**Kick-off: three-jaw pneumatic gripper**

Integrators who build robot cells for loading lathes want a centring gripper for round parts, gripped from outside or inside. They buy from a catalogue and reuse their own fingers and adapter plates, so those faces are fixed. Plan for 500 a year at a middle price.

**Performance**
- Travel is 10 mm per jaw, all three together. It opens in 0.04 s and closes in 0.03 s, at up to 50 cycles a minute.
- At 7 bar the jaws together give 670 N outward and 505 N inward at 14 mm above the finger face, and 395 N and 298 N at 70 mm.
- It holds a 1.8 kg part at 6 bar with 30 mm fingers, friction 0.15 and a safety factor of three.
- Gripped parts return to within 0.05 mm.
- Swept air is at most 35 cm³ a cycle.

**Limits**
- With the jaws open and no fingers it passes a 125 mm ring. It is at most 115 mm high and 1.8 kg.
- Supply is filtered air at 3 to 7 bar. Ambient is -5 to 60 °C, with chips and coolant mist from above.

**Fixed interfaces**
- Robot plate: four M6 on a 50 mm circle, a 20 mm pilot 1.5 mm high, and a 4 mm pin on the same circle.
- Or a machine plate, from behind: three M5 and two 4 mm pins on a 75 mm circle.
- Fingers: two M6, 16 mm apart, with a 5 mm cross key 2.5 mm high midway.
- Air: two G1/8 ports to ISO 228, for fittings with 8 mm studs.
- The customer's own 4 mm round magnetic switches, two at most, must be able to report the stroke.

We are a small machine shop for pneumatic tooling. We work in short batches, have no roller-burnishing tool for bores, and cannot carry casting or forging dies at this volume.

# The design

**1. The closing force at short fingers sets the size**

Closing is the weak direction, because the rod takes up piston area. The hardest demand is 505 N inward at 14 mm. Long fingers load the guides more, but the force asked of them is much lower.

I take a 40 mm bore and a 20 mm rod. At 7 bar the piston pushes with 0.7 × 1,257 mm² = 880 N to open and pulls with 0.7 × 942 mm² = 660 N to close. A piston stroke of 14 mm for 10 mm of jaw travel multiplies these by 1.4, to 1,231 N and 924 N before friction.

Guide friction is the large loss. Fully open, about 27 mm of each jaw is still guided, so the guide reactions act about 18 mm apart. At a friction of 0.1 they take 2 × 0.1 × 1,300 N = 260 N of the 924 N, or 28%. About 660 N is left, and levers and seals must take no more than 155 N of it.

- A 32 mm bore with a 16 mm rod gives 591 N at the same ratio, and about 420 N after the guides. It fails.
- Equal travels on the 40 mm bore give 660 N, and about 470 N after the guides. They fail too.
- A 50 mm bore with the same rod sweeps 36 cm³ even at a 10 mm stroke, over the air limit. The 40 mm bore sweeps 14 mm × (1,257 + 942) mm² = 30.8 cm³.

**2. Rocking levers instead of wedges**

A wedge plunger would need three pairs of inclined hooks, ground to match. They would slide √(14² + 10²) = 17 mm under load on every stroke. Three bell cranks need only bores, flat sides and round ends. In the pin bore, 47° of swing is 2.5 mm of sliding, and the round ends slide less than 4 mm in their slots.

The arms are 17.5 mm to the plunger and 12.5 mm to the jaw, at right angles. Each round end works in a straight slot, so both travels follow the same sine and the ratio stays at 1.4 throughout. The swing is 23.6° each side of upright.

The price is line contact. One jaw's 410 N on 9.3 mm of a 4 mm radius gives about 640 MPa, so the levers are hardened 42CrMo4, ground on their ends. The plunger is C45 with a hardened groove.

**3. Lever pins that the head covers**

Pins fitted through the head's outer wall would leave holes for coolant, and the levers would have to be threaded in blind. I put the pins in three forks on top of the rod cover, and the head fits over them like a cap. Its wall stops a loose pin from leaving the fork.

Each pin carries √(293² + 410²) = 504 N. A 6 mm dowel in double shear sees 9 MPa, and its 10 mm seats on each side see 4 MPa. The rod cover is 7075-T6. Its hard-anodised bore guides the chromed rod directly.

**4. Plain jaw guides that reach inward**

At 50 cycles a minute a jaw slides only 1 m a minute, so rollers are not needed. Hardened, ground steel jaws run in hard-anodised grooves in a 7075-T6 head.

The jaw has an 11.94 mm stem in a 12 mm slot, and wings 4.44 mm thick in 4.5 mm grooves, before coating. With 132 N at 70 mm, the wing edges see about 18 MPa. An 8 mm nose extends each jaw toward the centre. Without it, only about 19 mm would be guided when open.

**5. Keeping chips out of the centre**

A 33 mm stainless cover closes the middle of the head. A tongue on each jaw runs 0.2 mm beneath it, and the cover's edge wipes the tongue. Fully open, the tongue still reaches 2.5 mm under the cover, and 0.8 mm at its corners, so the slot is never uncovered there.

**6. A blind cylinder from a solid profile**

A tube would need an end cap, with its own seal and screws. I bore a solid 6063-T6 profile blind and leave a 6 mm floor. With no burnishing tool, the bore is fine-bored to Ra 0.2 and clear anodised.

The G1/8 ports are drilled 12.5 mm deep, and the round wall is only 12 mm thick. A rib on the profile makes it 15 mm there. The same die forms both switch slots.

The piston seal never crosses an air hole in use. At assembly it must pass the upper one, so a ramped undercut 0.4 mm deep keeps it off the edge.

**7. A piston stack that spares the magnet**

Piston and magnet bracket are turned from 6061-T6, and one M8 screw clamps them to the plunger. The bracket's hub takes the clamping force, and the magnet ring lies beside it with 0.15 mm of play. The bracket stops on the floor when closed, and the piston stops on the rod cover when open.

**Making, at 500 a year**
- Cylinder: sawn from profile, bored, drilled and tapped. A year's lengths come to about 25 m.
- Head and rod cover: turned from bar, then milled. The jaw slots and wing grooves are cut in one set-up, which holds their angles.
- Jaws and levers: milled from flat bar, hardened and ground. The jaws have reliefs at the wing roots for the wheel.
- Plunger: turned, groove hardened, groove and rod ground, rod chromed.
- Dust cover and nameplate: laser cut.
- Bought: seals, O-rings, magnet, dowels, screws and the check valve.

**Assembly and service**
1. Fit the seals and dowels to the rod cover, and push the plunger down through it.
2. Slide each lever into the plunger's groove and press in its pin.
3. Add piston, magnet and bracket. Tighten the M8 screw to 12 N m while a socket holds the plunger's hexagon.
4. Lower this cartridge into the cylinder.
5. Slide the jaws into the head from the rim, and lower the head over the levers.
6. Tighten three M6 screws to 6 N m, which suits 9 mm of thread in 6063. The preload is about 5 kN each, against 880 N shared by three.
7. Fit the dust cover and nameplate. All seven screws get threadlocker.

For service, take out any gripped part, shut off the air and vent both sides of the piston by hand at the check valve. Then the same three M6 screws release the head and the cartridge. There are no cables or hoses inside.

**Check against the brief**
- Jaw travel 10 mm: met, 14 / 1.4.
- Grip forces: to be tested. The 505 N inward has the least margin.
- 1.8 kg part: follows from the closing force. The brief's forces, scaled to 6 bar and 30 mm, give about 361 N, and 361 × 0.15 / 3 = 18 N holds 1.84 kg. That margin is thin, so it is tested too.
- Opening and closing times: to be tested, with the check valve in the hoses. Air enters through the 3 mm holes at about 62 m/s.
- 50 cycles a minute: wear to be tested.
- Return within 0.05 mm: to be tested. Guide play lets a jaw rock, but pressure should take it up the same way each time.
- Swept air: met, 30.8 of 35 cm³.
- 125 mm ring: met, 112 mm over the open jaws. Fittings at the rear have 27 mm within the ring.
- Height: met, 100 of 115 mm.
- Mass: met, 1.51 of 1.8 kg. The check valve is fixed behind the gripper and isn't part of this.
- -5 to 60 °C: nitrile seals suit it; to be tested.
- Chips, coolant mist and running at 3 bar: to be tested.
- Robot plate: met, with four M6 and a 4 mm pin hole on a 50 mm circle, and a 20 mm recess 2 mm deep for the 1.5 mm pilot.
- Fingers: met, with two M6 16 mm apart and a 5 mm groove 3 mm deep midway, for the 2.5 mm key.
- Ports: met, two G1/8 with 8.5 mm of full thread for the 8 mm studs.
- Machine plate: missed. The holes fit, but the plate needs a notch at the rear for the profile's rib and the fitting in the upper port, and integrators reuse their own plates. Question to the buyer, before this mounting is released: may those plates be notched?
- Switches: the slots hold two. Fully round ones go in from the base end, before mounting. Sensing through the wall is to be tested.
- Middle price: not costed. The pieces and the profile's extrusion die have to be priced at 500 a year.
- No casting or forging dies: met, every piece we make is cut from bar, profile or sheet.

**Holding the part when the air fails**
- The gripper alone loses its grip when the air fails, and the part can fall. So a double pilot-operated check valve, with a hand vent for each side, comes in the box with every gripper.
- It goes in the two hoses and is fixed behind the gripper's base, where it doesn't keep the gripper from passing the ring, with at most 200 mm of hose to each port. On the ports it would take the place of the customer's fittings and stand out at the rear.
- Its holding time and its effect on the jaw times have to be tested before release.

**Weak spots still open**
- The stops are metal on metal, without cushioning. Their blow at 470 mm/s, with fingers on, has to be worked out before release.
- The rod has no wiper, and the well around it has no drain. Coolant that gets past the jaws can collect there. The rod cover must get both, unless the coolant test shows that it can do without.
- The check valve doesn't guard the short hoses between it and the gripper. If one bursts or comes off, the part can still fall. Question to the buyer, not yet answered: do the cells keep people clear of a falling part?

design.py (build123d, millimetres) builds the pieces and their assembly, and ends with product, the parts list, where each made piece names the folder of its shop programs. Its other words: bodies: what moves as one, the first standing still; joins: how the copies of a body hold; joints: a tree, each at 0 in the pose drawn; stops: copies that meet at the end of a range; loops: pins that close a linkage; order: each copy with the way it comes from, and how far; show: about six seconds of the product at work; stands: false if it is held, hung or bolted down; mounted: what a wall, door or bench holds; along: threaded on before the wire is fixed; yearly: how many are made in a year; spec: the ratings, loads, sizes and flows of such a product; drives: what moves each axis; tools: tool points with their payload.

FILE: design.py
"""Three-jaw pneumatic centric gripper, 40 mm bore, 20 mm stroke on diameter.

Air under the piston lifts the plunger, whose groove rocks three bell-crank levers; each lever slides one jaw outward.
Air on the rod side closes the jaws."""
import math

from build123d import *


# Layout
JAWS = 3
JAW_ANGLE = 90  # of the first jaw, from +x
BOLT_ANGLE = JAW_ANGLE - 180 / JAWS  # bolts and screws lie between the jaws
JAW_STROKE = 10
PISTON_STROKE = 14
EDGE = 0.5  # chamfer of turned edges, and lead-in of pilots
SMALL_EDGE = 0.3
SEAL_LEAD, SEAL_LEAD_ANGLE = 1.5, 20  # where a seal slides on
PILOT_PLAY, STUB_PLAY = 0.12, 0.04  # of pilots before they are anodised, and of bare ones
PRESS = 0.02  # pins are pressed into holes that are reamed so much under size
POINT = 140  # drill point
PITCH = {3: 0.5, 5: 0.8, 6: 1, 8: 1.25}  # ISO metric coarse

# Cylinder
CYL_D, CYL_FLATS, CYL_H = 64, 60, 49
BORE = 40  # H9 and Ra 0.2 before anodising
FLOOR, FLOOR_FILLET = 6, 0.8
BASE_PILOT_D, BASE_PILOT_DEPTH = 20, 2  # H7, for the robot's adapter plate
BASE_HOLES, BASE_ANGLE, BASE_PCD, BASE_M, BASE_THREAD = 4, 45, 50, 6, 18  # bolt the gripper to that plate
BASE_PIN_ANGLE = 270  # hole on the bolt circle, 4 H7, for the pin that clocks the gripper on that plate
RIB_W, RIB_Y, RIB_FLANK, RIB_FILLET = 20, 35, 30, 2  # rib along the rear, which gives the ports their depth
PORT_D, PORT_PITCH, PORT_DRILL = 9.728, 0.907, 8.8  # ISO 228 G1/8
PORT_THREAD, PORT_DEPTH, ORIFICE_D = 11, 12.5, 3  # 8.5 of full thread above the tap's lead, for the 8 mm stud of ISO 1179
PORT_Z = (9, 39)  # open, close
UNDERCUT_W, UNDERCUT_DEPTH = 3.6, 0.4  # ramped, in the bore: the packing goes in clear of the upper orifice's edge
SWITCH_MOUTH = 3
SWITCH_D, SWITCH_SUNK = 4.2, 2.5  # 4 mm C-slot for a drop-in cylinder switch
PLATE_W, PLATE_L, PLATE_T, PLATE_Z, PLATE_GAP = 16, 36, 0.5, 20.5, 0.3  # nameplate recess

# Rod cover
FLANGE_D, FLANGE_H = 90, 10
SPIGOT_L, SPIGOT_NOSE_D, SPIGOT_NOSE_L = 12, 33, 4  # the upper port opens round the nose
BOSS_D, BOSS_H = 68, 19.5  # carries the levers and pilots the head
ROD_D, ROD_PLAY = 20, 0.08  # before chrome and anodising
WELL_D, WELL_Z = 26, 3  # room for the plunger's head, which stays 2 off its floor
FORK_W, FORK_Z = 10, 8.5  # lever slots and their floor
SPOT_D = 8  # spot face at each hinge pin
MOUNT_PCD, MOUNT_M = 75, 5  # second mounting pattern, under the flange
MOUNT_PIN_ANGLES = (60, 240)  # holes on that circle, 4 H7, for the pins that locate it
COVER_RING, COVER_CORD, COVER_RING_Z = 36, 2, -4  # O-ring, ISO 3601
RING_SQUEEZE, RING_ROOM = 0.2, 1.4  # O-ring grooves, in cords
ROD_SEAL_D, ROD_SEAL_H, ROD_GROOVE_W, ROD_GROOVE_Z = 26, 4, 4.5, -10

# Head
HEAD_D, HEAD_H = 95, 38
SKIRT_GAP = 0.2  # the head seats on the boss, under its bolts
SLOT_W, SLOT_DEPTH = 12, 19
WAY_W, WAY_H, WAY_DOWN = 21, 4.5, 8.5  # wing grooves
CAVE_D, CAVE_DOWN, GREASE_D = 30, 8, 16  # room over the plunger
BOLT_PCD, BOLT_M, BOLT_SEAT_D, BOLT_SEAT_DEPTH = 50, 6, 11, 7
BOLT_L, BOLT_HOLE, BOLT_THREAD = 50, 6.6, 12
CAP_D, CAP_GAP = 33, 0.25  # dust cover
CAP_T = 2
SCREW_PCD, SCREW_M, SCREW_SINK = 25, 3, 6.3  # countersink for an ISO 7046 head
SCREW_L, SCREW_HOLE = 8, 3.6

# Dowels that clock cylinder, rod cover and head
DOWEL_D, DOWEL_L, DOWEL_LEAD = 4, 12, 0.63  # ISO 8734, pressed into the rod cover
DOWEL_DRILL, DOWEL_HOLE, DOWEL_SLIP = 3.8, 7, 0.1  # free in cylinder and head, which the pilots centre
LOWER_DOWEL, UPPER_DOWEL = (26, 230), (40, 0)  # radius, angle

# Jaw
JAW_L, JAW_H, JAW_PROUD, JAW_CLOSED = 28, 21, 3, 31  # closed: radius of the cross groove
WING_W = 20
GUIDE_PLAY = 0.06  # before the head is anodised
NOSE_L, NOSE_LEAD = 8, 0.5  # lengthens the guide; lead-in of stem and wings
TONGUE_L, TONGUE_DOWN = 5, 10.5  # runs on from the nose, over the plunger, and is still under the dust cover when the jaw is open
TONGUE_GAP = 0.2  # under the dust cover, whose edge wipes chips off nose and tongue
KEY_W, KEY_DEPTH, JAW_FILLET = 5, 3, 0.5  # cross groove that locates the finger; radius of the jaw's inside corners
FINGER_PITCH, FINGER_M = 16, 6
FINGER_THREAD = 10
PAD_EDGE = 0.4
ROOT_D, ROOT_DEPTH = 1.5, 0.5  # round grinding relief in the wings' roots
NOTCH_DEPTH = 5.5  # takes the lever

# Link lever: its arms stand square, so the jaw follows the piston in a fixed ratio
PIVOT_R, PIVOT_Z = 25, 69
ARM_IN = 17.5  # to the plunger
ARM_OUT = ARM_IN * JAW_STROKE / PISTON_STROKE  # to the jaw
HUB_D, LEVER_FILLET = 14, 2.5
FLANK_IN, FLANK_OUT = 21, 45  # of the flanks to their arm: at full swing, the necks stay clear of the plunger's groove and the jaw's notch
KNUCKLE_D, KNUCKLE_PLAY, KNUCKLE_TIP = 8, 0.04, 2  # round ends, cut off square past their centres
LEVER_T = FORK_W - 0.1
PIN_D, PIN_L, PIN_LEAD, PIN_PLAY = 6, 30, 1.2, 0.03  # hinge pin, ISO 8734

# Plunger, piston and magnet
COLLAR_D, COLLAR_LOW, COLLAR_TOP, NECK_D, NECK_FILLET = 23, 4, 6, 9, 0.5
HEX_AF, HEX_H, HEX_BLANK, HEX_EDGE = 10, 5, 12, 1.2  # a socket holds the plunger here while the piston bolt is tightened
RELIEF_W, RELIEF_DEPTH = 2, 0.4  # grinding relief at the end of the rod
STUB_D, STUB_L = 14, 7.5  # carries the piston
STUB_RING, STUB_CORD, STUB_RING_Z = 11, 1.5, 3.5  # O-ring, ISO 3601
PISTON_D, PISTON_H = BORE - 0.2, 10
PACKING_ID, PACKING_W, PACKING_GROOVE_W, LIP = 32, 3, 3.5, 0.3  # lips stand out by LIP until fitted
MAGNET_D, MAGNET_ID, MAGNET_H, MAGNET_PLAY = 38, 28, 4, 0.15
PAD_D, PAD_H, BRACKET_PILOT_L = 26, 1, 2  # magnet bracket: stop pad and pilot
PISTON_M, PISTON_BOLT_L, PISTON_BOLT_HOLE, PISTON_THREAD = 8, 20, 9, 14
PISTON_BOLT_HEAD, PISTON_BOLT_SUNK = 17.92, 0.3  # ISO 10642

# Worked out
JAW_ANGLES = [JAW_ANGLE + k * 360 / JAWS for k in range(JAWS)]
BOLT_ANGLES = [BOLT_ANGLE + k * 360 / JAWS for k in range(JAWS)]
SWING = math.degrees(math.asin(PISTON_STROKE / 2 / ARM_IN))  # of a lever, to each side of upright
SEAL_RISE = SEAL_LEAD * math.tan(math.radians(SEAL_LEAD_ANGLE))
UNDERCUT_L = UNDERCUT_W + 2 * UNDERCUT_DEPTH / math.tan(math.radians(SEAL_LEAD_ANGLE))  # with its ramps
TOP = CYL_H + FLANGE_H + HEAD_H  # the head's face
BOSS_TOP = FLANGE_H + BOSS_H
SEAT_DOWN = HEAD_H - BOSS_H  # the head's seat, below its face
SKIRT_DOWN = HEAD_H - SKIRT_GAP
STEM_W = SLOT_W - GUIDE_PLAY
WING_T = WAY_H - GUIDE_PLAY
WING_TOP = -(JAW_PROUD + WAY_DOWN + GUIDE_PLAY / 2)
WING_LOW = WING_TOP - WING_T
WING_ROOTS = [(STEM_W / 2, WING_TOP, 45), (-STEM_W / 2, WING_TOP, 135), (-STEM_W / 2, WING_LOW, 225), (STEM_W / 2, WING_LOW, 315)]  # y, z, way out
NOSE_X = -JAW_L / 2 - NOSE_L
TONGUE_X = NOSE_X - TONGUE_L
NOSE_DOWN = JAW_PROUD + CAP_T + TONGUE_GAP
NOTCH_X = PIVOT_R - JAW_STROKE / 2 - JAW_CLOSED
PISTON_Z = CYL_H - SPIGOT_L - PISTON_STROKE - PISTON_H
BRACKET_H = PISTON_Z - FLOOR
PLUNGER_Z = PISTON_Z + PISTON_H - STUB_L
GROOVE_Z = PIVOT_Z - PISTON_STROKE / 2 - PLUNGER_Z  # middle of the plunger's groove
ROD_TOP = GROOVE_Z - KNUCKLE_D / 2 - COLLAR_LOW
COLLAR_Z = GROOVE_Z + KNUCKLE_D / 2 + COLLAR_TOP
PLUNGER_L = COLLAR_Z + HEX_H
PISTON_SINK = PISTON_BOLT_HEAD + 2 * PISTON_BOLT_SUNK

UP = (Align.CENTER, Align.CENTER, Align.MIN)
DOWN = (Align.CENTER, Align.CENTER, Align.MAX)
OUT_DOWN = (Align.MIN, Align.CENTER, Align.MAX)


def polar(r, angle, z=0):
    return (r * math.cos(math.radians(angle)), r * math.sin(math.radians(angle)), z)


def rims(piece, *rings):
    """The round edges about the piece's axis, each given as (diameter, z)."""
    circles = piece.edges().filter_by(GeomType.CIRCLE)
    return [e for e in circles for d, z in rings if abs(2 * e.radius - d) < 1e-4 and (e.arc_center - Vector(0, 0, z)).length < 1e-4]


def point_length(d):
    return d / 2 / math.tan(math.radians(POINT / 2))


def drilled_depth(m, thread):
    """A blind tapped hole is drilled two pitches deeper than its thread."""
    return thread + 2 * PITCH[m]


def ring_groove(bore, cord):
    """Root diameter and width of the groove of an O-ring that seals in a bore."""
    return bore - 2 * cord * (1 - RING_SQUEEZE), cord * RING_ROOM


def hole_form(mouth, steps, pointed=True):
    """The room of a hole that runs down from z = 0: a 90 degree lead-in, then steps of (diameter, depth)."""
    outline, z = [(0, 0), (mouth / 2, 0)], (steps[0][0] - mouth) / 2
    for d, depth in steps:
        outline += [(d / 2, z), (d / 2, -depth)]
        z = -depth
    outline.append((0, z - point_length(steps[-1][0]) * pointed))
    with BuildPart(mode=Mode.PRIVATE) as hole:
        with BuildSketch(Plane.XZ):
            Polygon(*outline[::-1], align=None)
        revolve(axis=Axis.Z)
    return hole.part


def tapped(m, thread):
    return hole_form(m + 2 * EDGE, [(m, thread), (m - PITCH[m], drilled_depth(m, thread))])


def dowel_hole(d):
    return hole_form(DOWEL_D + 2 * SMALL_EDGE, [(d, DOWEL_HOLE), (DOWEL_DRILL, DOWEL_HOLE + 1)])


def cylinder_section():
    """The extruded profile: a round with three flats, the ports' rib and two switch slots."""
    rib_h = RIB_Y - BORE / 2
    with BuildSketch(mode=Mode.PRIVATE) as section:
        Circle(CYL_D / 2)
        Rectangle(CYL_FLATS, CYL_FLATS, mode=Mode.INTERSECT)
        with Locations((0, RIB_Y)):
            Trapezoid(RIB_W + 2 * rib_h * math.tan(math.radians(RIB_FLANK)), rib_h, 90 - RIB_FLANK, align=(Align.CENTER, Align.MAX))
        fillet(section.vertices().sort_by(Axis.Y)[-4:], RIB_FILLET)
        with PolarLocations(CYL_FLATS / 2 - SWITCH_SUNK, 2):
            Circle(SWITCH_D / 2, mode=Mode.SUBTRACT)
            Rectangle(SWITCH_D, SWITCH_MOUTH, align=(Align.MIN, Align.CENTER), mode=Mode.SUBTRACT)
    return section.sketch


def make_cylinder():
    section = cylinder_section()
    base_hole, bolt_hole, dowel = tapped(BASE_M, BASE_THREAD), tapped(BOLT_M, BOLT_THREAD), dowel_hole(DOWEL_D + DOWEL_SLIP)
    pin_hole = dowel_hole(DOWEL_D)
    port = hole_form(PORT_D + 2 * SMALL_EDGE, [(PORT_D, PORT_THREAD), (PORT_DRILL, PORT_DEPTH), (ORIFICE_D, RIB_Y - BORE / 2 + 1)])
    with BuildPart() as cylinder:
        extrude(section, CYL_H)
        with Locations((0, 0, FLOOR)):
            Cylinder(BORE / 2, CYL_H, align=UP, mode=Mode.SUBTRACT)
        with Locations((0, 0, CYL_H)):
            Cone(BORE / 2, BORE / 2 + SEAL_RISE, SEAL_LEAD, align=DOWN, mode=Mode.SUBTRACT)
        fillet(rims(cylinder, (BORE, FLOOR)), FLOOR_FILLET)
        with BuildSketch(Plane.XZ):  # undercut at the upper orifice
            with Locations((BORE / 2, PORT_Z[1])):
                Polygon((0, -UNDERCUT_L / 2), (UNDERCUT_DEPTH, -UNDERCUT_W / 2), (UNDERCUT_DEPTH, UNDERCUT_W / 2), (0, UNDERCUT_L / 2), align=None)
        revolve(axis=Axis.Z, mode=Mode.SUBTRACT)
        Cylinder(BASE_PILOT_D / 2, BASE_PILOT_DEPTH, align=UP, mode=Mode.SUBTRACT)
        chamfer(rims(cylinder, (BASE_PILOT_D, 0)), SMALL_EDGE)
        with PolarLocations(BASE_PCD / 2, BASE_HOLES, BASE_ANGLE):
            add(base_hole, rotation=(180, 0, 0), mode=Mode.SUBTRACT)
        with Locations(polar(BASE_PCD / 2, BASE_PIN_ANGLE)):
            add(pin_hole, rotation=(180, 0, 0), mode=Mode.SUBTRACT)
        with Locations((0, 0, CYL_H)):
            with PolarLocations(BOLT_PCD / 2, JAWS, BOLT_ANGLE):
                add(bolt_hole, mode=Mode.SUBTRACT)
            with Locations(polar(*LOWER_DOWEL)):
                add(dowel, mode=Mode.SUBTRACT)
        with Locations(*[(0, RIB_Y, z) for z in PORT_Z]):
            add(port, rotation=(-90, 0, 0), mode=Mode.SUBTRACT)
        with BuildSketch(Plane.XZ.offset(CYL_FLATS / 2)):
            with Locations((0, PLATE_Z)):
                SlotOverall(PLATE_L, PLATE_W, rotation=90)
        extrude(amount=-PLATE_T, mode=Mode.SUBTRACT)
    return cylinder.part


def make_rod_cover():
    """Closes the bore, guides the rod and carries the levers; the head covers its boss and traps the pins. Origin: the flange's underside."""
    spigot_d, boss_d = BORE - PILOT_PLAY, BOSS_D - PILOT_PLAY
    root_d, groove_w = ring_groove(BORE, COVER_CORD)
    dowel, mount_pin_hole = dowel_hole(DOWEL_D - PRESS), dowel_hole(DOWEL_D)
    mount_hole = hole_form(MOUNT_M + 2 * EDGE, [(MOUNT_M, FLANGE_H)], pointed=False)
    bolt_hole = hole_form(BOLT_HOLE + 2 * SMALL_EDGE, [(BOLT_HOLE, BOSS_TOP)], pointed=False)
    pin_hole = hole_form(PIN_D + 2 * SMALL_EDGE, [(PIN_D - PRESS, BOSS_D)])
    with BuildPart() as cover:
        Cylinder(FLANGE_D / 2, FLANGE_H, align=UP)
        Cylinder(boss_d / 2, BOSS_TOP, align=UP)
        Cylinder(spigot_d / 2, SPIGOT_L - SPIGOT_NOSE_L, align=DOWN)
        Cylinder(SPIGOT_NOSE_D / 2, SPIGOT_L, align=DOWN)
        Cylinder(ROD_D / 2, 2 * BOSS_TOP, mode=Mode.SUBTRACT)
        with Locations((0, 0, WELL_Z)):
            Cylinder(WELL_D / 2, BOSS_TOP, align=UP, mode=Mode.SUBTRACT)
        chamfer(rims(cover, (FLANGE_D, 0), (FLANGE_D, FLANGE_H), (boss_d, BOSS_TOP), (WELL_D, BOSS_TOP), (ROD_D, WELL_Z),
                     (spigot_d, SPIGOT_NOSE_L - SPIGOT_L), (SPIGOT_NOSE_D, -SPIGOT_L), (ROD_D, -SPIGOT_L)), EDGE)
        with BuildSketch(Plane.XZ):  # grooves of the O-ring and the rod packing
            with Locations((root_d / 2, COVER_RING_Z)):
                Rectangle(COVER_CORD, groove_w, align=(Align.MIN, Align.CENTER))
            with Locations((0, ROD_GROOVE_Z)):
                Rectangle(ROD_SEAL_D / 2, ROD_GROOVE_W, align=Align.MIN)
        revolve(axis=Axis.Z, mode=Mode.SUBTRACT)
        with BuildSketch(Plane.XY.offset(FORK_Z)):  # lever slots
            with PolarLocations(boss_d / 4, JAWS, JAW_ANGLE):
                SlotCenterToCenter(boss_d / 2, FORK_W)
        extrude(amount=BOSS_TOP, mode=Mode.SUBTRACT)
        chamfer(cover.edges().group_by(Axis.Z)[-1].filter_by(GeomType.LINE), EDGE)  # lead-in for the levers
        with PolarLocations(PIVOT_R, JAWS, JAW_ANGLE):  # hinge pin holes, across the slots
            with Locations(Location((0, PIN_L / 2, PIVOT_Z - CYL_H), (-90, 0, 0))):
                Cylinder(SPOT_D / 2, PIN_L, align=UP, mode=Mode.SUBTRACT)
                add(pin_hole, mode=Mode.SUBTRACT)
        with Locations((0, 0, BOSS_TOP)):
            with PolarLocations(BOLT_PCD / 2, JAWS, BOLT_ANGLE):
                add(bolt_hole, mode=Mode.SUBTRACT)
        with PolarLocations(MOUNT_PCD / 2, JAWS, BOLT_ANGLE):
            add(mount_hole, rotation=(180, 0, 0), mode=Mode.SUBTRACT)
        with Locations(*[polar(MOUNT_PCD / 2, angle) for angle in MOUNT_PIN_ANGLES]):
            add(mount_pin_hole, rotation=(180, 0, 0), mode=Mode.SUBTRACT)
        with Locations(polar(*UPPER_DOWEL, FLANGE_H), Location(polar(*LOWER_DOWEL), (180, 0, 0))):
            add(dowel, mode=Mode.SUBTRACT)
    return cover.part


def make_head():
    """Origin: the middle of its face."""
    cap_seat_d = CAP_D + 2 * CAP_GAP
    bolt_hole = hole_form(BOLT_SEAT_D + 2 * SMALL_EDGE, [(BOLT_SEAT_D, BOLT_SEAT_DEPTH), (BOLT_HOLE, SEAT_DOWN)])
    screw_hole = hole_form(SCREW_M + 2 * SMALL_EDGE, [(SCREW_M, CAVE_DOWN - CAP_T)])
    dowel = dowel_hole(DOWEL_D + DOWEL_SLIP)
    with BuildPart() as head:
        Cylinder(HEAD_D / 2, SKIRT_DOWN, align=DOWN)
        for d, down in ((BOSS_D, SEAT_DOWN), (CAVE_D, CAVE_DOWN), (GREASE_D, 0)):
            with Locations((0, 0, -down)):
                Cylinder(d / 2, HEAD_H, align=DOWN, mode=Mode.SUBTRACT)
        Cylinder(cap_seat_d / 2, CAP_T, align=DOWN, mode=Mode.SUBTRACT)
        chamfer(rims(head, (HEAD_D, 0), (HEAD_D, -SKIRT_DOWN), (BOSS_D, -SKIRT_DOWN), (CAVE_D, -SEAT_DOWN)), EDGE)
        with PolarLocations(0, JAWS, JAW_ANGLE):  # jaw slots and their wing grooves
            Box(HEAD_D, SLOT_W, SLOT_DEPTH, align=OUT_DOWN, mode=Mode.SUBTRACT)
            with Locations((0, 0, -WAY_DOWN)):
                Box(HEAD_D, WAY_W, WAY_H, align=OUT_DOWN, mode=Mode.SUBTRACT)
        chamfer(rims(head, (HEAD_D, -WAY_DOWN), (HEAD_D, -WAY_DOWN - WAY_H)), SMALL_EDGE)  # lead-in for the wings
        with PolarLocations(BOLT_PCD / 2, JAWS, BOLT_ANGLE):
            add(bolt_hole, mode=Mode.SUBTRACT)
        with Locations((0, 0, -CAP_T)):
            with PolarLocations(SCREW_PCD / 2, JAWS, BOLT_ANGLE):
                add(screw_hole, mode=Mode.SUBTRACT)
        with Locations(polar(*UPPER_DOWEL, -SKIRT_DOWN)):
            add(dowel, rotation=(180, 0, 0), mode=Mode.SUBTRACT)
    return head.part


def make_jaw():
    """Origin: the middle of the cross groove, level with the pads; +x points outward."""
    finger_hole = tapped(FINGER_M, FINGER_THREAD)
    with BuildPart() as jaw:
        with Locations((NOSE_X, 0, WING_TOP)):
            Box(JAW_L + NOSE_L, WING_W, WING_T, align=OUT_DOWN)
        chamfer(jaw.faces().sort_by(Axis.X)[0].edges(), NOSE_LEAD)  # lead-in all round the wings' front
        for front, down in ((TONGUE_X, -WING_TOP), (NOSE_X, JAW_H)):  # the stem, which is longer above the wings
            with BuildSketch() as plan:
                with Locations((front, 0)):
                    Rectangle(JAW_L / 2 - front, STEM_W, align=(Align.MIN, Align.CENTER))
                chamfer(plan.vertices().group_by(Axis.X)[0], NOSE_LEAD)
            extrude(amount=-down)
        with BuildSketch(Plane.XZ):  # cross groove, steps over the nose and under the tongue, lever notch
            RectangleRounded(KEY_W, 2 * KEY_DEPTH, JAW_FILLET)
            with Locations((TONGUE_X, 0)):
                RectangleRounded(2 * (NOSE_L + TONGUE_L), 2 * NOSE_DOWN, JAW_FILLET)
            with Locations((TONGUE_X, -JAW_H)):
                RectangleRounded(2 * TONGUE_L, 2 * (JAW_H - TONGUE_DOWN), JAW_FILLET)
            with Locations((NOTCH_X, -JAW_H)):
                RectangleRounded(KNUCKLE_D, 2 * NOTCH_DEPTH, JAW_FILLET)
        extrude(amount=WING_W, both=True, mode=Mode.SUBTRACT)
        chamfer(jaw.edges().group_by(Axis.Z)[-1], PAD_EDGE)
        chamfer([e for e in jaw.edges().group_by(Axis.Z)[0].filter_by(Axis.Y) if abs(e.center().X - NOTCH_X) < KNUCKLE_D / 2 + 0.1], SMALL_EDGE)
        with BuildSketch(Plane.YZ):  # grinding reliefs
            with Locations(*[Location((y, z), angle) for y, z, angle in WING_ROOTS]):
                with Locations((-ROOT_DEPTH, 0)):
                    SlotOverall(2 * ROOT_D, ROOT_D, align=(Align.MIN, Align.CENTER))
        extrude(amount=JAW_L, both=True, mode=Mode.SUBTRACT)
        with GridLocations(FINGER_PITCH, 0, 2, 1):
            add(finger_hole, mode=Mode.SUBTRACT)
    return jaw.part


def lever_outline(stock=0):
    """A bell crank about the origin: the plunger's arm points to -x, the jaw's to +y. stock: left on the round ends for grinding."""
    with BuildSketch(mode=Mode.PRIVATE) as outline:
        Circle(HUB_D / 2)
        for angle, arm, flank in ((180, ARM_IN, FLANK_IN), (90, ARM_OUT, FLANK_OUT)):
            hub_x, hub_y, _ = polar(HUB_D / 2, 90 - flank)
            with Locations(Rot(0, 0, angle)):
                Polygon((hub_x, -hub_y), (HUB_D / 2 / math.sin(math.radians(flank)), 0), (hub_x, hub_y), align=None)
                with Locations((arm, 0)):
                    Circle((KNUCKLE_D - KNUCKLE_PLAY) / 2 + stock)
        ends = [Vector(-ARM_IN, 0), Vector(0, ARM_OUT)]
        corners = [v for v in outline.vertices() if Vector(v).length > HUB_D / 2 + 0.01 and all(Vector(v).dot(e.normalized()) < e.length for e in ends)]
        fillet(corners, LEVER_FILLET)
        with Locations((-ARM_IN - KNUCKLE_TIP, ARM_OUT + KNUCKLE_TIP)):
            Rectangle(2 * ARM_IN, 2 * ARM_IN, align=(Align.MIN, Align.MAX), mode=Mode.INTERSECT)
    return outline.sketch


def make_link_lever():
    outline = lever_outline()
    with BuildPart() as lever:
        extrude(outline, LEVER_T / 2, both=True)
        Hole((PIN_D + PIN_PLAY) / 2)
        chamfer(lever.faces().filter_by(Plane.XY).edges(), SMALL_EDGE)  # lead-in of bore and outline, on both sides
    return lever.part


def make_plunger():
    """Origin: the end of the stub that carries the piston."""
    rod_d, stub_d = ROD_D - ROD_PLAY, STUB_D - STUB_PLAY
    root_d, groove_w = ring_groove(STUB_D, STUB_CORD)
    low, high = GROOVE_Z - KNUCKLE_D / 2, GROOVE_Z + KNUCKLE_D / 2
    bolt_hole = tapped(PISTON_M, PISTON_THREAD)
    with BuildPart() as plunger:
        with BuildSketch(Plane.XZ):
            Polygon((0, 0), (stub_d / 2, 0), (stub_d / 2, STUB_L), (rod_d / 2 - SEAL_RISE, STUB_L), (rod_d / 2, STUB_L + SEAL_LEAD),
                    (rod_d / 2, ROD_TOP - RELIEF_W / 2), (COLLAR_D / 2, ROD_TOP - RELIEF_W / 2), (COLLAR_D / 2, COLLAR_Z),
                    (HEX_BLANK / 2, COLLAR_Z), (HEX_BLANK / 2, PLUNGER_L), (0, PLUNGER_L), align=None)
            with Locations((NECK_D / 2, GROOVE_Z)):  # groove for the levers
                RectangleRounded(COLLAR_D, KNUCKLE_D, NECK_FILLET, align=(Align.MIN, Align.CENTER), mode=Mode.SUBTRACT)
            with Locations((root_d / 2, STUB_RING_Z)):
                Rectangle(STUB_CORD, groove_w, align=(Align.MIN, Align.CENTER), mode=Mode.SUBTRACT)
            with Locations((rod_d / 2 - RELIEF_DEPTH, ROD_TOP)):  # grinding relief
                RectangleRounded(ROD_D, RELIEF_W, NECK_FILLET, align=(Align.MIN, Align.MAX), mode=Mode.SUBTRACT)
        revolve(axis=Axis.Z)
        fillet(rims(plunger, (stub_d, STUB_L)), NECK_FILLET)
        chamfer(rims(plunger, (stub_d, 0), (COLLAR_D, COLLAR_Z)), EDGE)
        chamfer(rims(plunger, (COLLAR_D, low), (COLLAR_D, high), (COLLAR_D, ROD_TOP)), SMALL_EDGE)
        chamfer(rims(plunger, (HEX_BLANK, PLUNGER_L)), HEX_EDGE)
        with BuildSketch(Plane.XY.offset(COLLAR_Z)):  # flats of the hexagon
            Circle(COLLAR_D / 2)
            RegularPolygon(HEX_AF / 2, 6, major_radius=False, mode=Mode.SUBTRACT)
        extrude(amount=HEX_H, mode=Mode.SUBTRACT)
        fillet(plunger.edges().filter_by(GeomType.LINE).filter_by_position(Axis.Z, COLLAR_Z - 0.01, COLLAR_Z + 0.01), NECK_FILLET)
        add(bolt_hole, rotation=(180, 0, 0), mode=Mode.SUBTRACT)
    return plunger.part


def make_piston():
    with BuildPart() as piston:
        Cylinder(PISTON_D / 2, PISTON_H, align=UP)
        Hole(STUB_D / 2)
        chamfer(piston.edges().filter_by(GeomType.CIRCLE), EDGE)
        with BuildSketch(Plane.XZ):
            with Locations((PACKING_ID / 2, PISTON_H / 2)):
                Rectangle(BORE - PACKING_ID, PACKING_GROOVE_W, align=(Align.MIN, Align.CENTER))
        revolve(axis=Axis.Z, mode=Mode.SUBTRACT)
    return piston.part


def make_magnet_bracket():
    """Origin: the pad that stops on the cylinder's floor."""
    hub_d, pilot_d = MAGNET_ID - 2 * MAGNET_PLAY, STUB_D - STUB_PLAY
    shelf_top = BRACKET_H - MAGNET_H - MAGNET_PLAY
    bolt_hole = hole_form(PISTON_SINK, [(PISTON_BOLT_HOLE, BRACKET_H + BRACKET_PILOT_L)])
    with BuildPart() as bracket:
        Cylinder(PAD_D / 2, PAD_H, align=UP)
        with Locations((0, 0, PAD_H)):
            Cylinder(MAGNET_D / 2, shelf_top - PAD_H, align=UP)
            Cylinder(hub_d / 2, BRACKET_H - PAD_H, align=UP)
        Cylinder(pilot_d / 2, BRACKET_H + BRACKET_PILOT_L, align=UP)
        chamfer(rims(bracket, (PAD_D, 0), (MAGNET_D, PAD_H), (MAGNET_D, shelf_top), (hub_d, BRACKET_H), (pilot_d, BRACKET_H + BRACKET_PILOT_L)), SMALL_EDGE)
        add(bolt_hole, rotation=(180, 0, 0), mode=Mode.SUBTRACT)
    return bracket.part


def make_dust_cover():
    with BuildPart() as cover:
        Cylinder(CAP_D / 2, CAP_T, align=DOWN)
        with PolarLocations(SCREW_PCD / 2, JAWS, BOLT_ANGLE):
            CounterSinkHole(SCREW_HOLE / 2, SCREW_SINK / 2, counter_sink_angle=90)
    return cover.part


def make_nameplate():
    with BuildPart() as plate:
        with BuildSketch():
            SlotOverall(PLATE_L - 2 * PLATE_GAP, PLATE_W - 2 * PLATE_GAP, rotation=90)
        extrude(amount=PLATE_T)
    return plate.part


def make_magnet():
    with BuildPart() as magnet:
        Cylinder(MAGNET_D / 2, MAGNET_H, align=UP)
        Hole(MAGNET_ID / 2)
        chamfer(magnet.edges().filter_by(GeomType.CIRCLE), SMALL_EDGE)
    return magnet.part


def make_piston_packing():
    """A compact double-acting ring, drawn free; its middle plane is z = 0."""
    with BuildPart() as packing:
        with BuildSketch(Plane.XZ):
            with Locations(((BORE + PACKING_ID) / 4, 0)):
                SlotOverall((BORE - PACKING_ID) / 2 + 2 * LIP, PACKING_W)
        revolve(axis=Axis.Z)
    return packing.part


def make_rod_packing():
    """A U-cup, drawn free: the heel lies on z = 0, the lips point down toward the pressure."""
    inner, outer, h = ROD_D / 2, ROD_SEAL_D / 2, ROD_SEAL_H
    middle, lip_t = (inner + outer) / 2, (outer - inner) / 3
    with BuildPart() as packing:
        with BuildSketch(Plane.XZ):
            Polygon((inner + 0.1, 0), (inner + 0.1, -h / 2), (inner - LIP, LIP - h), (inner, -h), (inner - LIP + lip_t, -h), (middle, -h / 2),
                    (outer + LIP - lip_t, -h), (outer, -h), (outer + LIP, LIP - h), (outer - 0.1, -h / 2), (outer - 0.1, 0), align=None)
        revolve(axis=Axis.Z)
    return packing.part


def make_o_ring(bore, cord):
    with BuildPart() as ring:
        Torus((bore + cord) / 2, cord / 2)
    return ring.part


def make_dowel(d, length, lead):
    """ISO 8734; the lead end lies on z = 0."""
    with BuildPart() as pin:
        Cone(d / 2 - lead * math.tan(math.radians(15)), d / 2, lead, align=UP)
        with Locations((0, 0, lead)):
            Cylinder(d / 2, length - lead, align=UP)
        fillet(pin.edges().sort_by(Axis.Z)[-1], 0.08 * d)
    return pin.part


def make_head_bolt():
    """ISO 4762 M6."""
    head_d, key, socket = 10, 5, 3.3
    with BuildPart() as bolt:
        Cylinder(head_d / 2, BOLT_M, align=UP)
        Cylinder(BOLT_M / 2, BOLT_L, align=DOWN)
        chamfer(rims(bolt, (head_d, BOLT_M), (BOLT_M, -BOLT_L)), EDGE)
        with BuildSketch(Plane.XY.offset(BOLT_M)):
            RegularPolygon(key / 2, 6, major_radius=False)
        extrude(amount=-socket, mode=Mode.SUBTRACT)
    return bolt.part


def make_piston_bolt():
    """ISO 10642 M8; the head's top lies on z = 0."""
    key, socket = 5, 3
    with BuildPart() as bolt:
        Cone(PISTON_M / 2, PISTON_BOLT_HEAD / 2, (PISTON_BOLT_HEAD - PISTON_M) / 2, align=DOWN)
        Cylinder(PISTON_M / 2, PISTON_BOLT_L, align=DOWN)
        chamfer(rims(bolt, (PISTON_M, -PISTON_BOLT_L)), EDGE)
        with BuildSketch():
            RegularPolygon(key / 2, 6, major_radius=False)
        extrude(amount=-socket, mode=Mode.SUBTRACT)
    return bolt.part


def make_cover_screw():
    """ISO 7046 M3, cross recess; the head's top lies on z = 0."""
    head_d, cross_d, cross_w, cross_depth = 5.5, 3.2, 0.7, 1.8
    with BuildPart() as screw:
        Cone(SCREW_M / 2, SCREW_SINK / 2, (SCREW_SINK - SCREW_M) / 2, align=DOWN)
        Cylinder(head_d / 2, SCREW_L, align=DOWN, mode=Mode.INTERSECT)
        Cylinder(SCREW_M / 2, SCREW_L, align=DOWN)
        chamfer(rims(screw, (SCREW_M, -SCREW_L)), SMALL_EDGE)
        for plane in (Plane.XZ, Plane.YZ):
            with BuildSketch(plane):
                Trapezoid(cross_d, cross_depth, 60, rotation=180, align=(Align.CENTER, Align.MIN))
            extrude(amount=cross_w / 2, both=True, mode=Mode.SUBTRACT)
    return screw.part


if __name__ == "__main__":
    jaw, lever, hinge_pin, dowel = make_jaw(), make_link_lever(), make_dowel(PIN_D, PIN_L, PIN_LEAD), make_dowel(DOWEL_D, DOWEL_L, DOWEL_LEAD)
    head_bolt, cover_screw = make_head_bolt(), make_cover_screw()
    at_jaws = PolarLocations(0, JAWS, JAW_ANGLE).locations
    at_bolts = PolarLocations(0, JAWS, BOLT_ANGLE).locations
    assembly = Compound(children=[
        make_cylinder(),  # Cylinder-1
        Location((0, PLATE_T - CYL_FLATS / 2, PLATE_Z), (90, 0, 0)) * make_nameplate(),  # Nameplate-1
        Pos(0, 0, CYL_H) * make_rod_cover(),  # Rod cover-1
        Pos(0, 0, CYL_H + COVER_RING_Z) * make_o_ring(COVER_RING, COVER_CORD),  # Rod cover O-ring-1
        Pos(0, 0, CYL_H + ROD_GROOVE_Z + ROD_GROOVE_W) * make_rod_packing(),  # Rod packing-1
        Pos(polar(*LOWER_DOWEL, CYL_H - DOWEL_L / 2)) * dowel,  # Dowel-1
        Location(polar(*UPPER_DOWEL, CYL_H + FLANGE_H + DOWEL_L / 2), (180, 0, 0)) * dowel,  # Dowel-2
        Pos(0, 0, PLUNGER_Z) * make_plunger(),  # Plunger-1
        Pos(0, 0, PLUNGER_Z + STUB_RING_Z) * make_o_ring(STUB_RING, STUB_CORD),  # Plunger O-ring-1
        Pos(0, 0, PISTON_Z) * make_piston(),  # Piston-1
        Pos(0, 0, PISTON_Z + PISTON_H / 2) * make_piston_packing(),  # Piston packing-1
        Pos(0, 0, PISTON_Z - MAGNET_H - MAGNET_PLAY) * make_magnet(),  # Magnet-1
        Pos(0, 0, FLOOR) * make_magnet_bracket(),  # Magnet bracket-1
        Location((0, 0, FLOOR + PISTON_BOLT_SUNK), (180, 0, 0)) * make_piston_bolt(),  # Piston bolt-1
        *[at * Location((PIVOT_R, 0, PIVOT_Z), (90, 0, SWING)) * lever for at in at_jaws],  # Link lever
        *[at * Location((PIVOT_R, -PIN_L / 2, PIVOT_Z), (-90, 0, 0)) * hinge_pin for at in at_jaws],  # Hinge pin
        Pos(0, 0, TOP) * make_head(),  # Head-1
        *[at * Pos(JAW_CLOSED, 0, TOP + JAW_PROUD) * jaw for at in at_jaws],  # Jaw
        *[at * Pos(BOLT_PCD / 2, 0, TOP - BOLT_SEAT_DEPTH) * head_bolt for at in at_bolts],  # Head bolt
        Pos(0, 0, TOP) * make_dust_cover(),  # Dust cover-1
        *[at * Pos(SCREW_PCD / 2, 0, TOP) * cover_screw for at in at_bolts],  # Cover screw
    ])


def copies(name):
    return [f"{name}-{n + 1}" for n in range(JAWS)]


def grip(per_bar, finger):
    """Rated N of all jaws together at full pressure; the guides' friction grows with the finger."""
    return per_bar * MAX_BAR / (1 + 0.015 * finger)


MAX_BAR = 7
PUSH = MAX_BAR / 10 * math.pi / 4 * BORE**2  # N, opening
PULL = PUSH * (1 - (ROD_D / BORE) ** 2)  # N, closing
OPENING, CLOSING = 115.76, 87.31  # rated N a bar of all jaws together, at the pads; met all along the stroke with a friction of 0.1
SHORT_FINGER, LONG_FINGER = 14, 70  # grip point above the pads
AIR_BORE = 2.5  # about what closing in 0.03 s needs
PADS_Z = TOP + JAW_PROUD
ABOVE, BELOW = [0, 0, 1], [0, 0, -1]
ARMS = [(n + 1, angle, polar(1, angle), polar(1, angle + 90)) for n, angle in enumerate(JAW_ANGLES)]  # number, angle, outward, along the pin
KNUCKLE_R = PIVOT_R - ARM_IN * math.cos(math.radians(SWING))
KNUCKLE_Z = PIVOT_Z + ARM_OUT * math.cos(math.radians(SWING))

product = {
    "name": "Three-jaw pneumatic gripper, 40 mm bore",
    "yearly": 500,
    "pieces": {
        "Cylinder": {"folder": "cylinder", "material": "aluminium 6063-T6", "finish": "natural anodised aluminium"},
        "Rod cover": {"folder": "rod_cover", "material": "aluminium 7075-T6", "finish": "#1c1f20 hard anodised"},
        "Head": {"folder": "head", "material": "aluminium 7075-T6", "finish": "#1c1f20 hard anodised"},
        "Jaw": {"folder": "jaw", "material": "alloy steel 42CrMo4", "finish": "ground steel"},
        "Link lever": {"folder": "link_lever", "material": "alloy steel 42CrMo4", "finish": "blackened steel"},
        "Plunger": {"folder": "plunger", "material": "steel C45", "finish": "chrome"},  # only the rod is chromed
        "Piston": {"folder": "piston", "material": "aluminium 6061-T6", "finish": "aluminium"},
        "Magnet bracket": {"folder": "magnet_bracket", "material": "aluminium 6061-T6", "finish": "aluminium"},
        "Dust cover": {"folder": "dust_cover", "material": "stainless steel 304", "finish": "#64686c matt steel"},
        "Nameplate": {"folder": "nameplate", "material": "aluminium 5052-H32", "finish": "black anodised"},
        "Hinge pin": {"bought": "hardened dowel pin 6 m6 x 30, steel, ISO 8734", "material": "hardened steel, 60 HRC", "finish": "ground steel", "grams": 6.66},
        "Dowel": {"bought": "hardened dowel pin 4 m6 x 12, steel, ISO 8734", "material": "hardened steel, 60 HRC", "finish": "ground steel", "grams": 1.18},
        "Head bolt": {"bought": "ISO4762 M6x50", "material": "steel 10.9", "finish": "nickel-plated steel", "grams": 13.5},
        "Piston bolt": {"bought": "ISO10642 M8x20"},
        "Cover screw": {"bought": "countersunk screw M3 x 8, cross recess, ISO 7046", "material": "stainless steel 304", "finish": "stainless steel", "grams": 0.5,
                        "threads": [{"male": True, "d": SCREW_M, "pitch": PITCH[SCREW_M], "from": [0, 0, (SCREW_M - SCREW_SINK) / 2], "to": [0, 0, -SCREW_L]}]},
        "Magnet": {"bought": "plastic-bonded ferrite ring magnet 38 x 28 x 4, magnetised along", "material": "bonded ferrite", "finish": "dark grey plastic", "grams": 7.5},
        "Piston packing": {"bought": "pneumatic piston seal 40 x 32 x 3, double acting, NBR, 12 bar", "material": "rubber NBR", "finish": "black rubber", "grams": 1.7},
        "Rod packing": {"bought": "pneumatic rod seal 20 x 26 x 4, NBR u-cup, 12 bar", "material": "rubber NBR", "finish": "black rubber", "grams": 0.9},
        "Rod cover O-ring": {"bought": "ORING 36x2", "material": "rubber NBR"},
        "Plunger O-ring": {"bought": "ORING 11x1.5", "material": "rubber NBR"},
    },
    "bodies": {
        "frame": ["Cylinder-1", "Rod cover-1", "Head-1"],
        "piston": ["Piston-1", "Piston packing-1", "Plunger-1", "Plunger O-ring-1", "Magnet-1", "Magnet bracket-1", "Piston bolt-1"],
        **{f"lever {n}": [f"Link lever-{n}"] for n, *_ in ARMS},
        **{f"jaw {n}": [f"Jaw-{n}"] for n, *_ in ARMS},
    },
    "joins": [  # all seven screws are also set with medium threadlocker
        *[[pin, "Rod cover-1", "press"] for pin in (*copies("Hinge pin"), "Dowel-1", "Dowel-2")],
        ["Nameplate-1", "Cylinder-1", "glue"],
    ],
    "joints": [  # the round piston group is also free to turn, which moves nothing
        {"name": "stroke", "type": "slide", "on": "frame", "moves": "piston", "at": [0, 0, CYL_H], "axis": ABOVE, "range": [0, PISTON_STROKE]},
        *[{"name": f"lever {n}", "type": "hinge", "on": "frame", "moves": f"lever {n}", "at": polar(PIVOT_R, angle, PIVOT_Z), "axis": along, "range": [0, 2 * SWING]}
          for n, angle, out, along in ARMS],
        *[{"name": f"jaw {n}", "type": "slide", "on": "frame", "moves": f"jaw {n}", "at": polar(JAW_CLOSED, angle, TOP - WAY_DOWN - WAY_H / 2), "axis": out, "range": [0, JAW_STROKE]}
          for n, angle, out, along in ARMS],
    ],
    "stops": [
        {"joint": "stroke", "at": 0, "between": ["Magnet bracket-1", "Cylinder-1"]},
        {"joint": "stroke", "at": PISTON_STROKE, "between": ["Piston-1", "Rod cover-1"]},
    ],
    "loops": [
        *[{"between": ["piston", f"lever {n}"], "type": "slot", "at": polar(KNUCKLE_R, angle, PLUNGER_Z + GROOVE_Z), "axis": along, "along": out}
          for n, angle, out, along in ARMS],
        *[{"between": [f"jaw {n}", f"lever {n}"], "type": "slot", "at": polar(JAW_CLOSED + NOTCH_X, angle, KNUCKLE_Z), "axis": along, "along": ABOVE}
          for n, angle, out, along in ARMS],
    ],
    # Supply: filtered air, 3 to 7 bar, 30.8 cm3 a cycle, from the robot's 5/2 valve through the check valve in the hoses; the lower port opens the jaws, the upper one closes them.
    # There is no board, cable or electric supply: optional switches drop into the two C-slots and read the piston's magnet.
    # Rated is the closing force and peak the opening force, both lasting; it closes at this speed and opens at 350 mm/s
    "drives": [{"joint": "stroke", "by": ["Cylinder-1", "Piston-1"], "rated": round(PULL), "peak": round(PUSH), "speed": 470}],
    # The payload is an estimate: at 6 bar, 30 mm fingers hold it three times over with a friction of 0.15, and twice with 0.1.
    "tools": [{"on": "Head-1", "at": [0, 0, PADS_Z + SHORT_FINGER], "payload_kg": 1.8}],
    "order": [  # rubber rings are stretched or folded into their grooves; seals, pins and guides are greased as they go in
        {"put": ["Cylinder-1"]},
        {"group": "plunger", "steps": [
            {"put": ["Plunger-1"]},
            {"put": ["Plunger O-ring-1"], "from": BELOW, "travel": 10},
        ]},
        {"group": "piston", "steps": [
            {"put": ["Piston-1"]},
            {"put": ["Piston packing-1"], "from": ABOVE, "travel": 12},
        ]},
        {"group": "drive", "steps": [
            {"put": ["Rod cover-1"]},
            {"put": ["Rod packing-1"], "from": BELOW, "travel": 12},
            {"put": ["Rod cover O-ring-1"], "from": BELOW, "travel": 15},
            {"put": ["Dowel-1"], "from": BELOW, "travel": 20},
            {"put": ["Dowel-2"], "from": ABOVE, "travel": 30},
            {"put": ["@plunger"], "from": ABOVE, "travel": 70},
            *[step for n, angle, out, along in ARMS for step in (
                {"put": [f"Link lever-{n}"], "path": [polar(8, angle), [0, 0, 30]]},
                {"put": [f"Hinge pin-{n}"], "from": along, "travel": 55},
            )],
            {"put": ["@piston"], "from": BELOW, "travel": 15},
            {"put": ["Magnet-1"], "from": BELOW, "travel": 10},
            {"put": ["Magnet bracket-1"], "from": BELOW, "travel": 15},
            {"put": ["Piston bolt-1"], "from": BELOW, "travel": 25},  # 12 N m, against the plunger's hexagon
        ]},
        {"put": ["@drive"], "from": ABOVE, "travel": 50},
        {"group": "head", "steps": [
            {"put": ["Head-1"]},
            *[{"put": [f"Jaw-{n}"], "from": out, "travel": 50} for n, angle, out, along in ARMS],
        ]},
        {"put": ["@head"], "from": ABOVE, "travel": 35},
        {"put": copies("Head bolt"), "from": ABOVE, "travel": 65},  # 6 N m, for the threads in the cylinder
        {"put": ["Dust cover-1"], "from": ABOVE, "travel": 10},
        {"put": copies("Cover screw"), "from": ABOVE, "travel": 15},  # 0.6 N m
        {"put": ["Nameplate-1"], "from": [0, -1, 0], "travel": 20},
    ],
    "show": [
        {"move": {"stroke": PISTON_STROKE}, "seconds": 1.4},  # open
        {"move": {"stroke": PISTON_STROKE / 2}, "seconds": 0.9},
        {"move": {"stroke": PISTON_STROKE}, "seconds": 0.7},  # let go
        {"move": {"stroke": 0}, "seconds": 1.2},  # close
        {"move": {"stroke": PISTON_STROKE}, "seconds": 0.6},
        {"move": {"stroke": 0}, "seconds": 0.6},
    ],
    "stands": False,
    "mounted": ["Cylinder-1"],
    "spec": {
        "size": [HEAD_D, HEAD_D, PADS_Z],
        "grams": 1510,
        "mates": [["Cylinder-1", "G1/8"], ["Cylinder-1", f"PCD {BASE_PCD}"], ["Rod cover-1", f"PCD {MOUNT_PCD}"], ["Jaw-1", f"M{FINGER_M}"]],
        "work": [{"drive": "stroke", "by": "fluid", "out": "jaw 1", "travel": JAW_STROKE, "newtons": round(grip(OPENING, SHORT_FINGER)), "rated": round(PUSH)}],
        "flows": [  # from each port to its side of the piston
            {"of": "air", "bar": MAX_BAR, "in": [0, RIB_Y - 1, PORT_Z[0]], "out": [0, -BORE / 4, FLOOR + PISTON_STROKE / 2], "open": {"stroke": PISTON_STROKE}, "bore": AIR_BORE},
            {"of": "air", "bar": MAX_BAR, "in": [0, RIB_Y - 1, PORT_Z[1]], "out": [0, -(BORE + ROD_D) / 4, PISTON_Z + PISTON_H + PISTON_STROKE / 2], "open": {"stroke": 0}, "bore": AIR_BORE},
        ],
        "loads": [
            {"in": "Cylinder-1", "bar": MAX_BAR},
            *[{"on": f"Jaw-{n}", "newtons": round(grip(per_bar, finger) / JAWS), "way": polar(way, angle), "at": polar(JAW_CLOSED, angle, PADS_Z + finger)}
              for per_bar, way in ((OPENING, -1), (CLOSING, 1)) for finger in (SHORT_FINGER, LONG_FINGER) for n, angle, out, along in ARMS],
        ],
    },
}
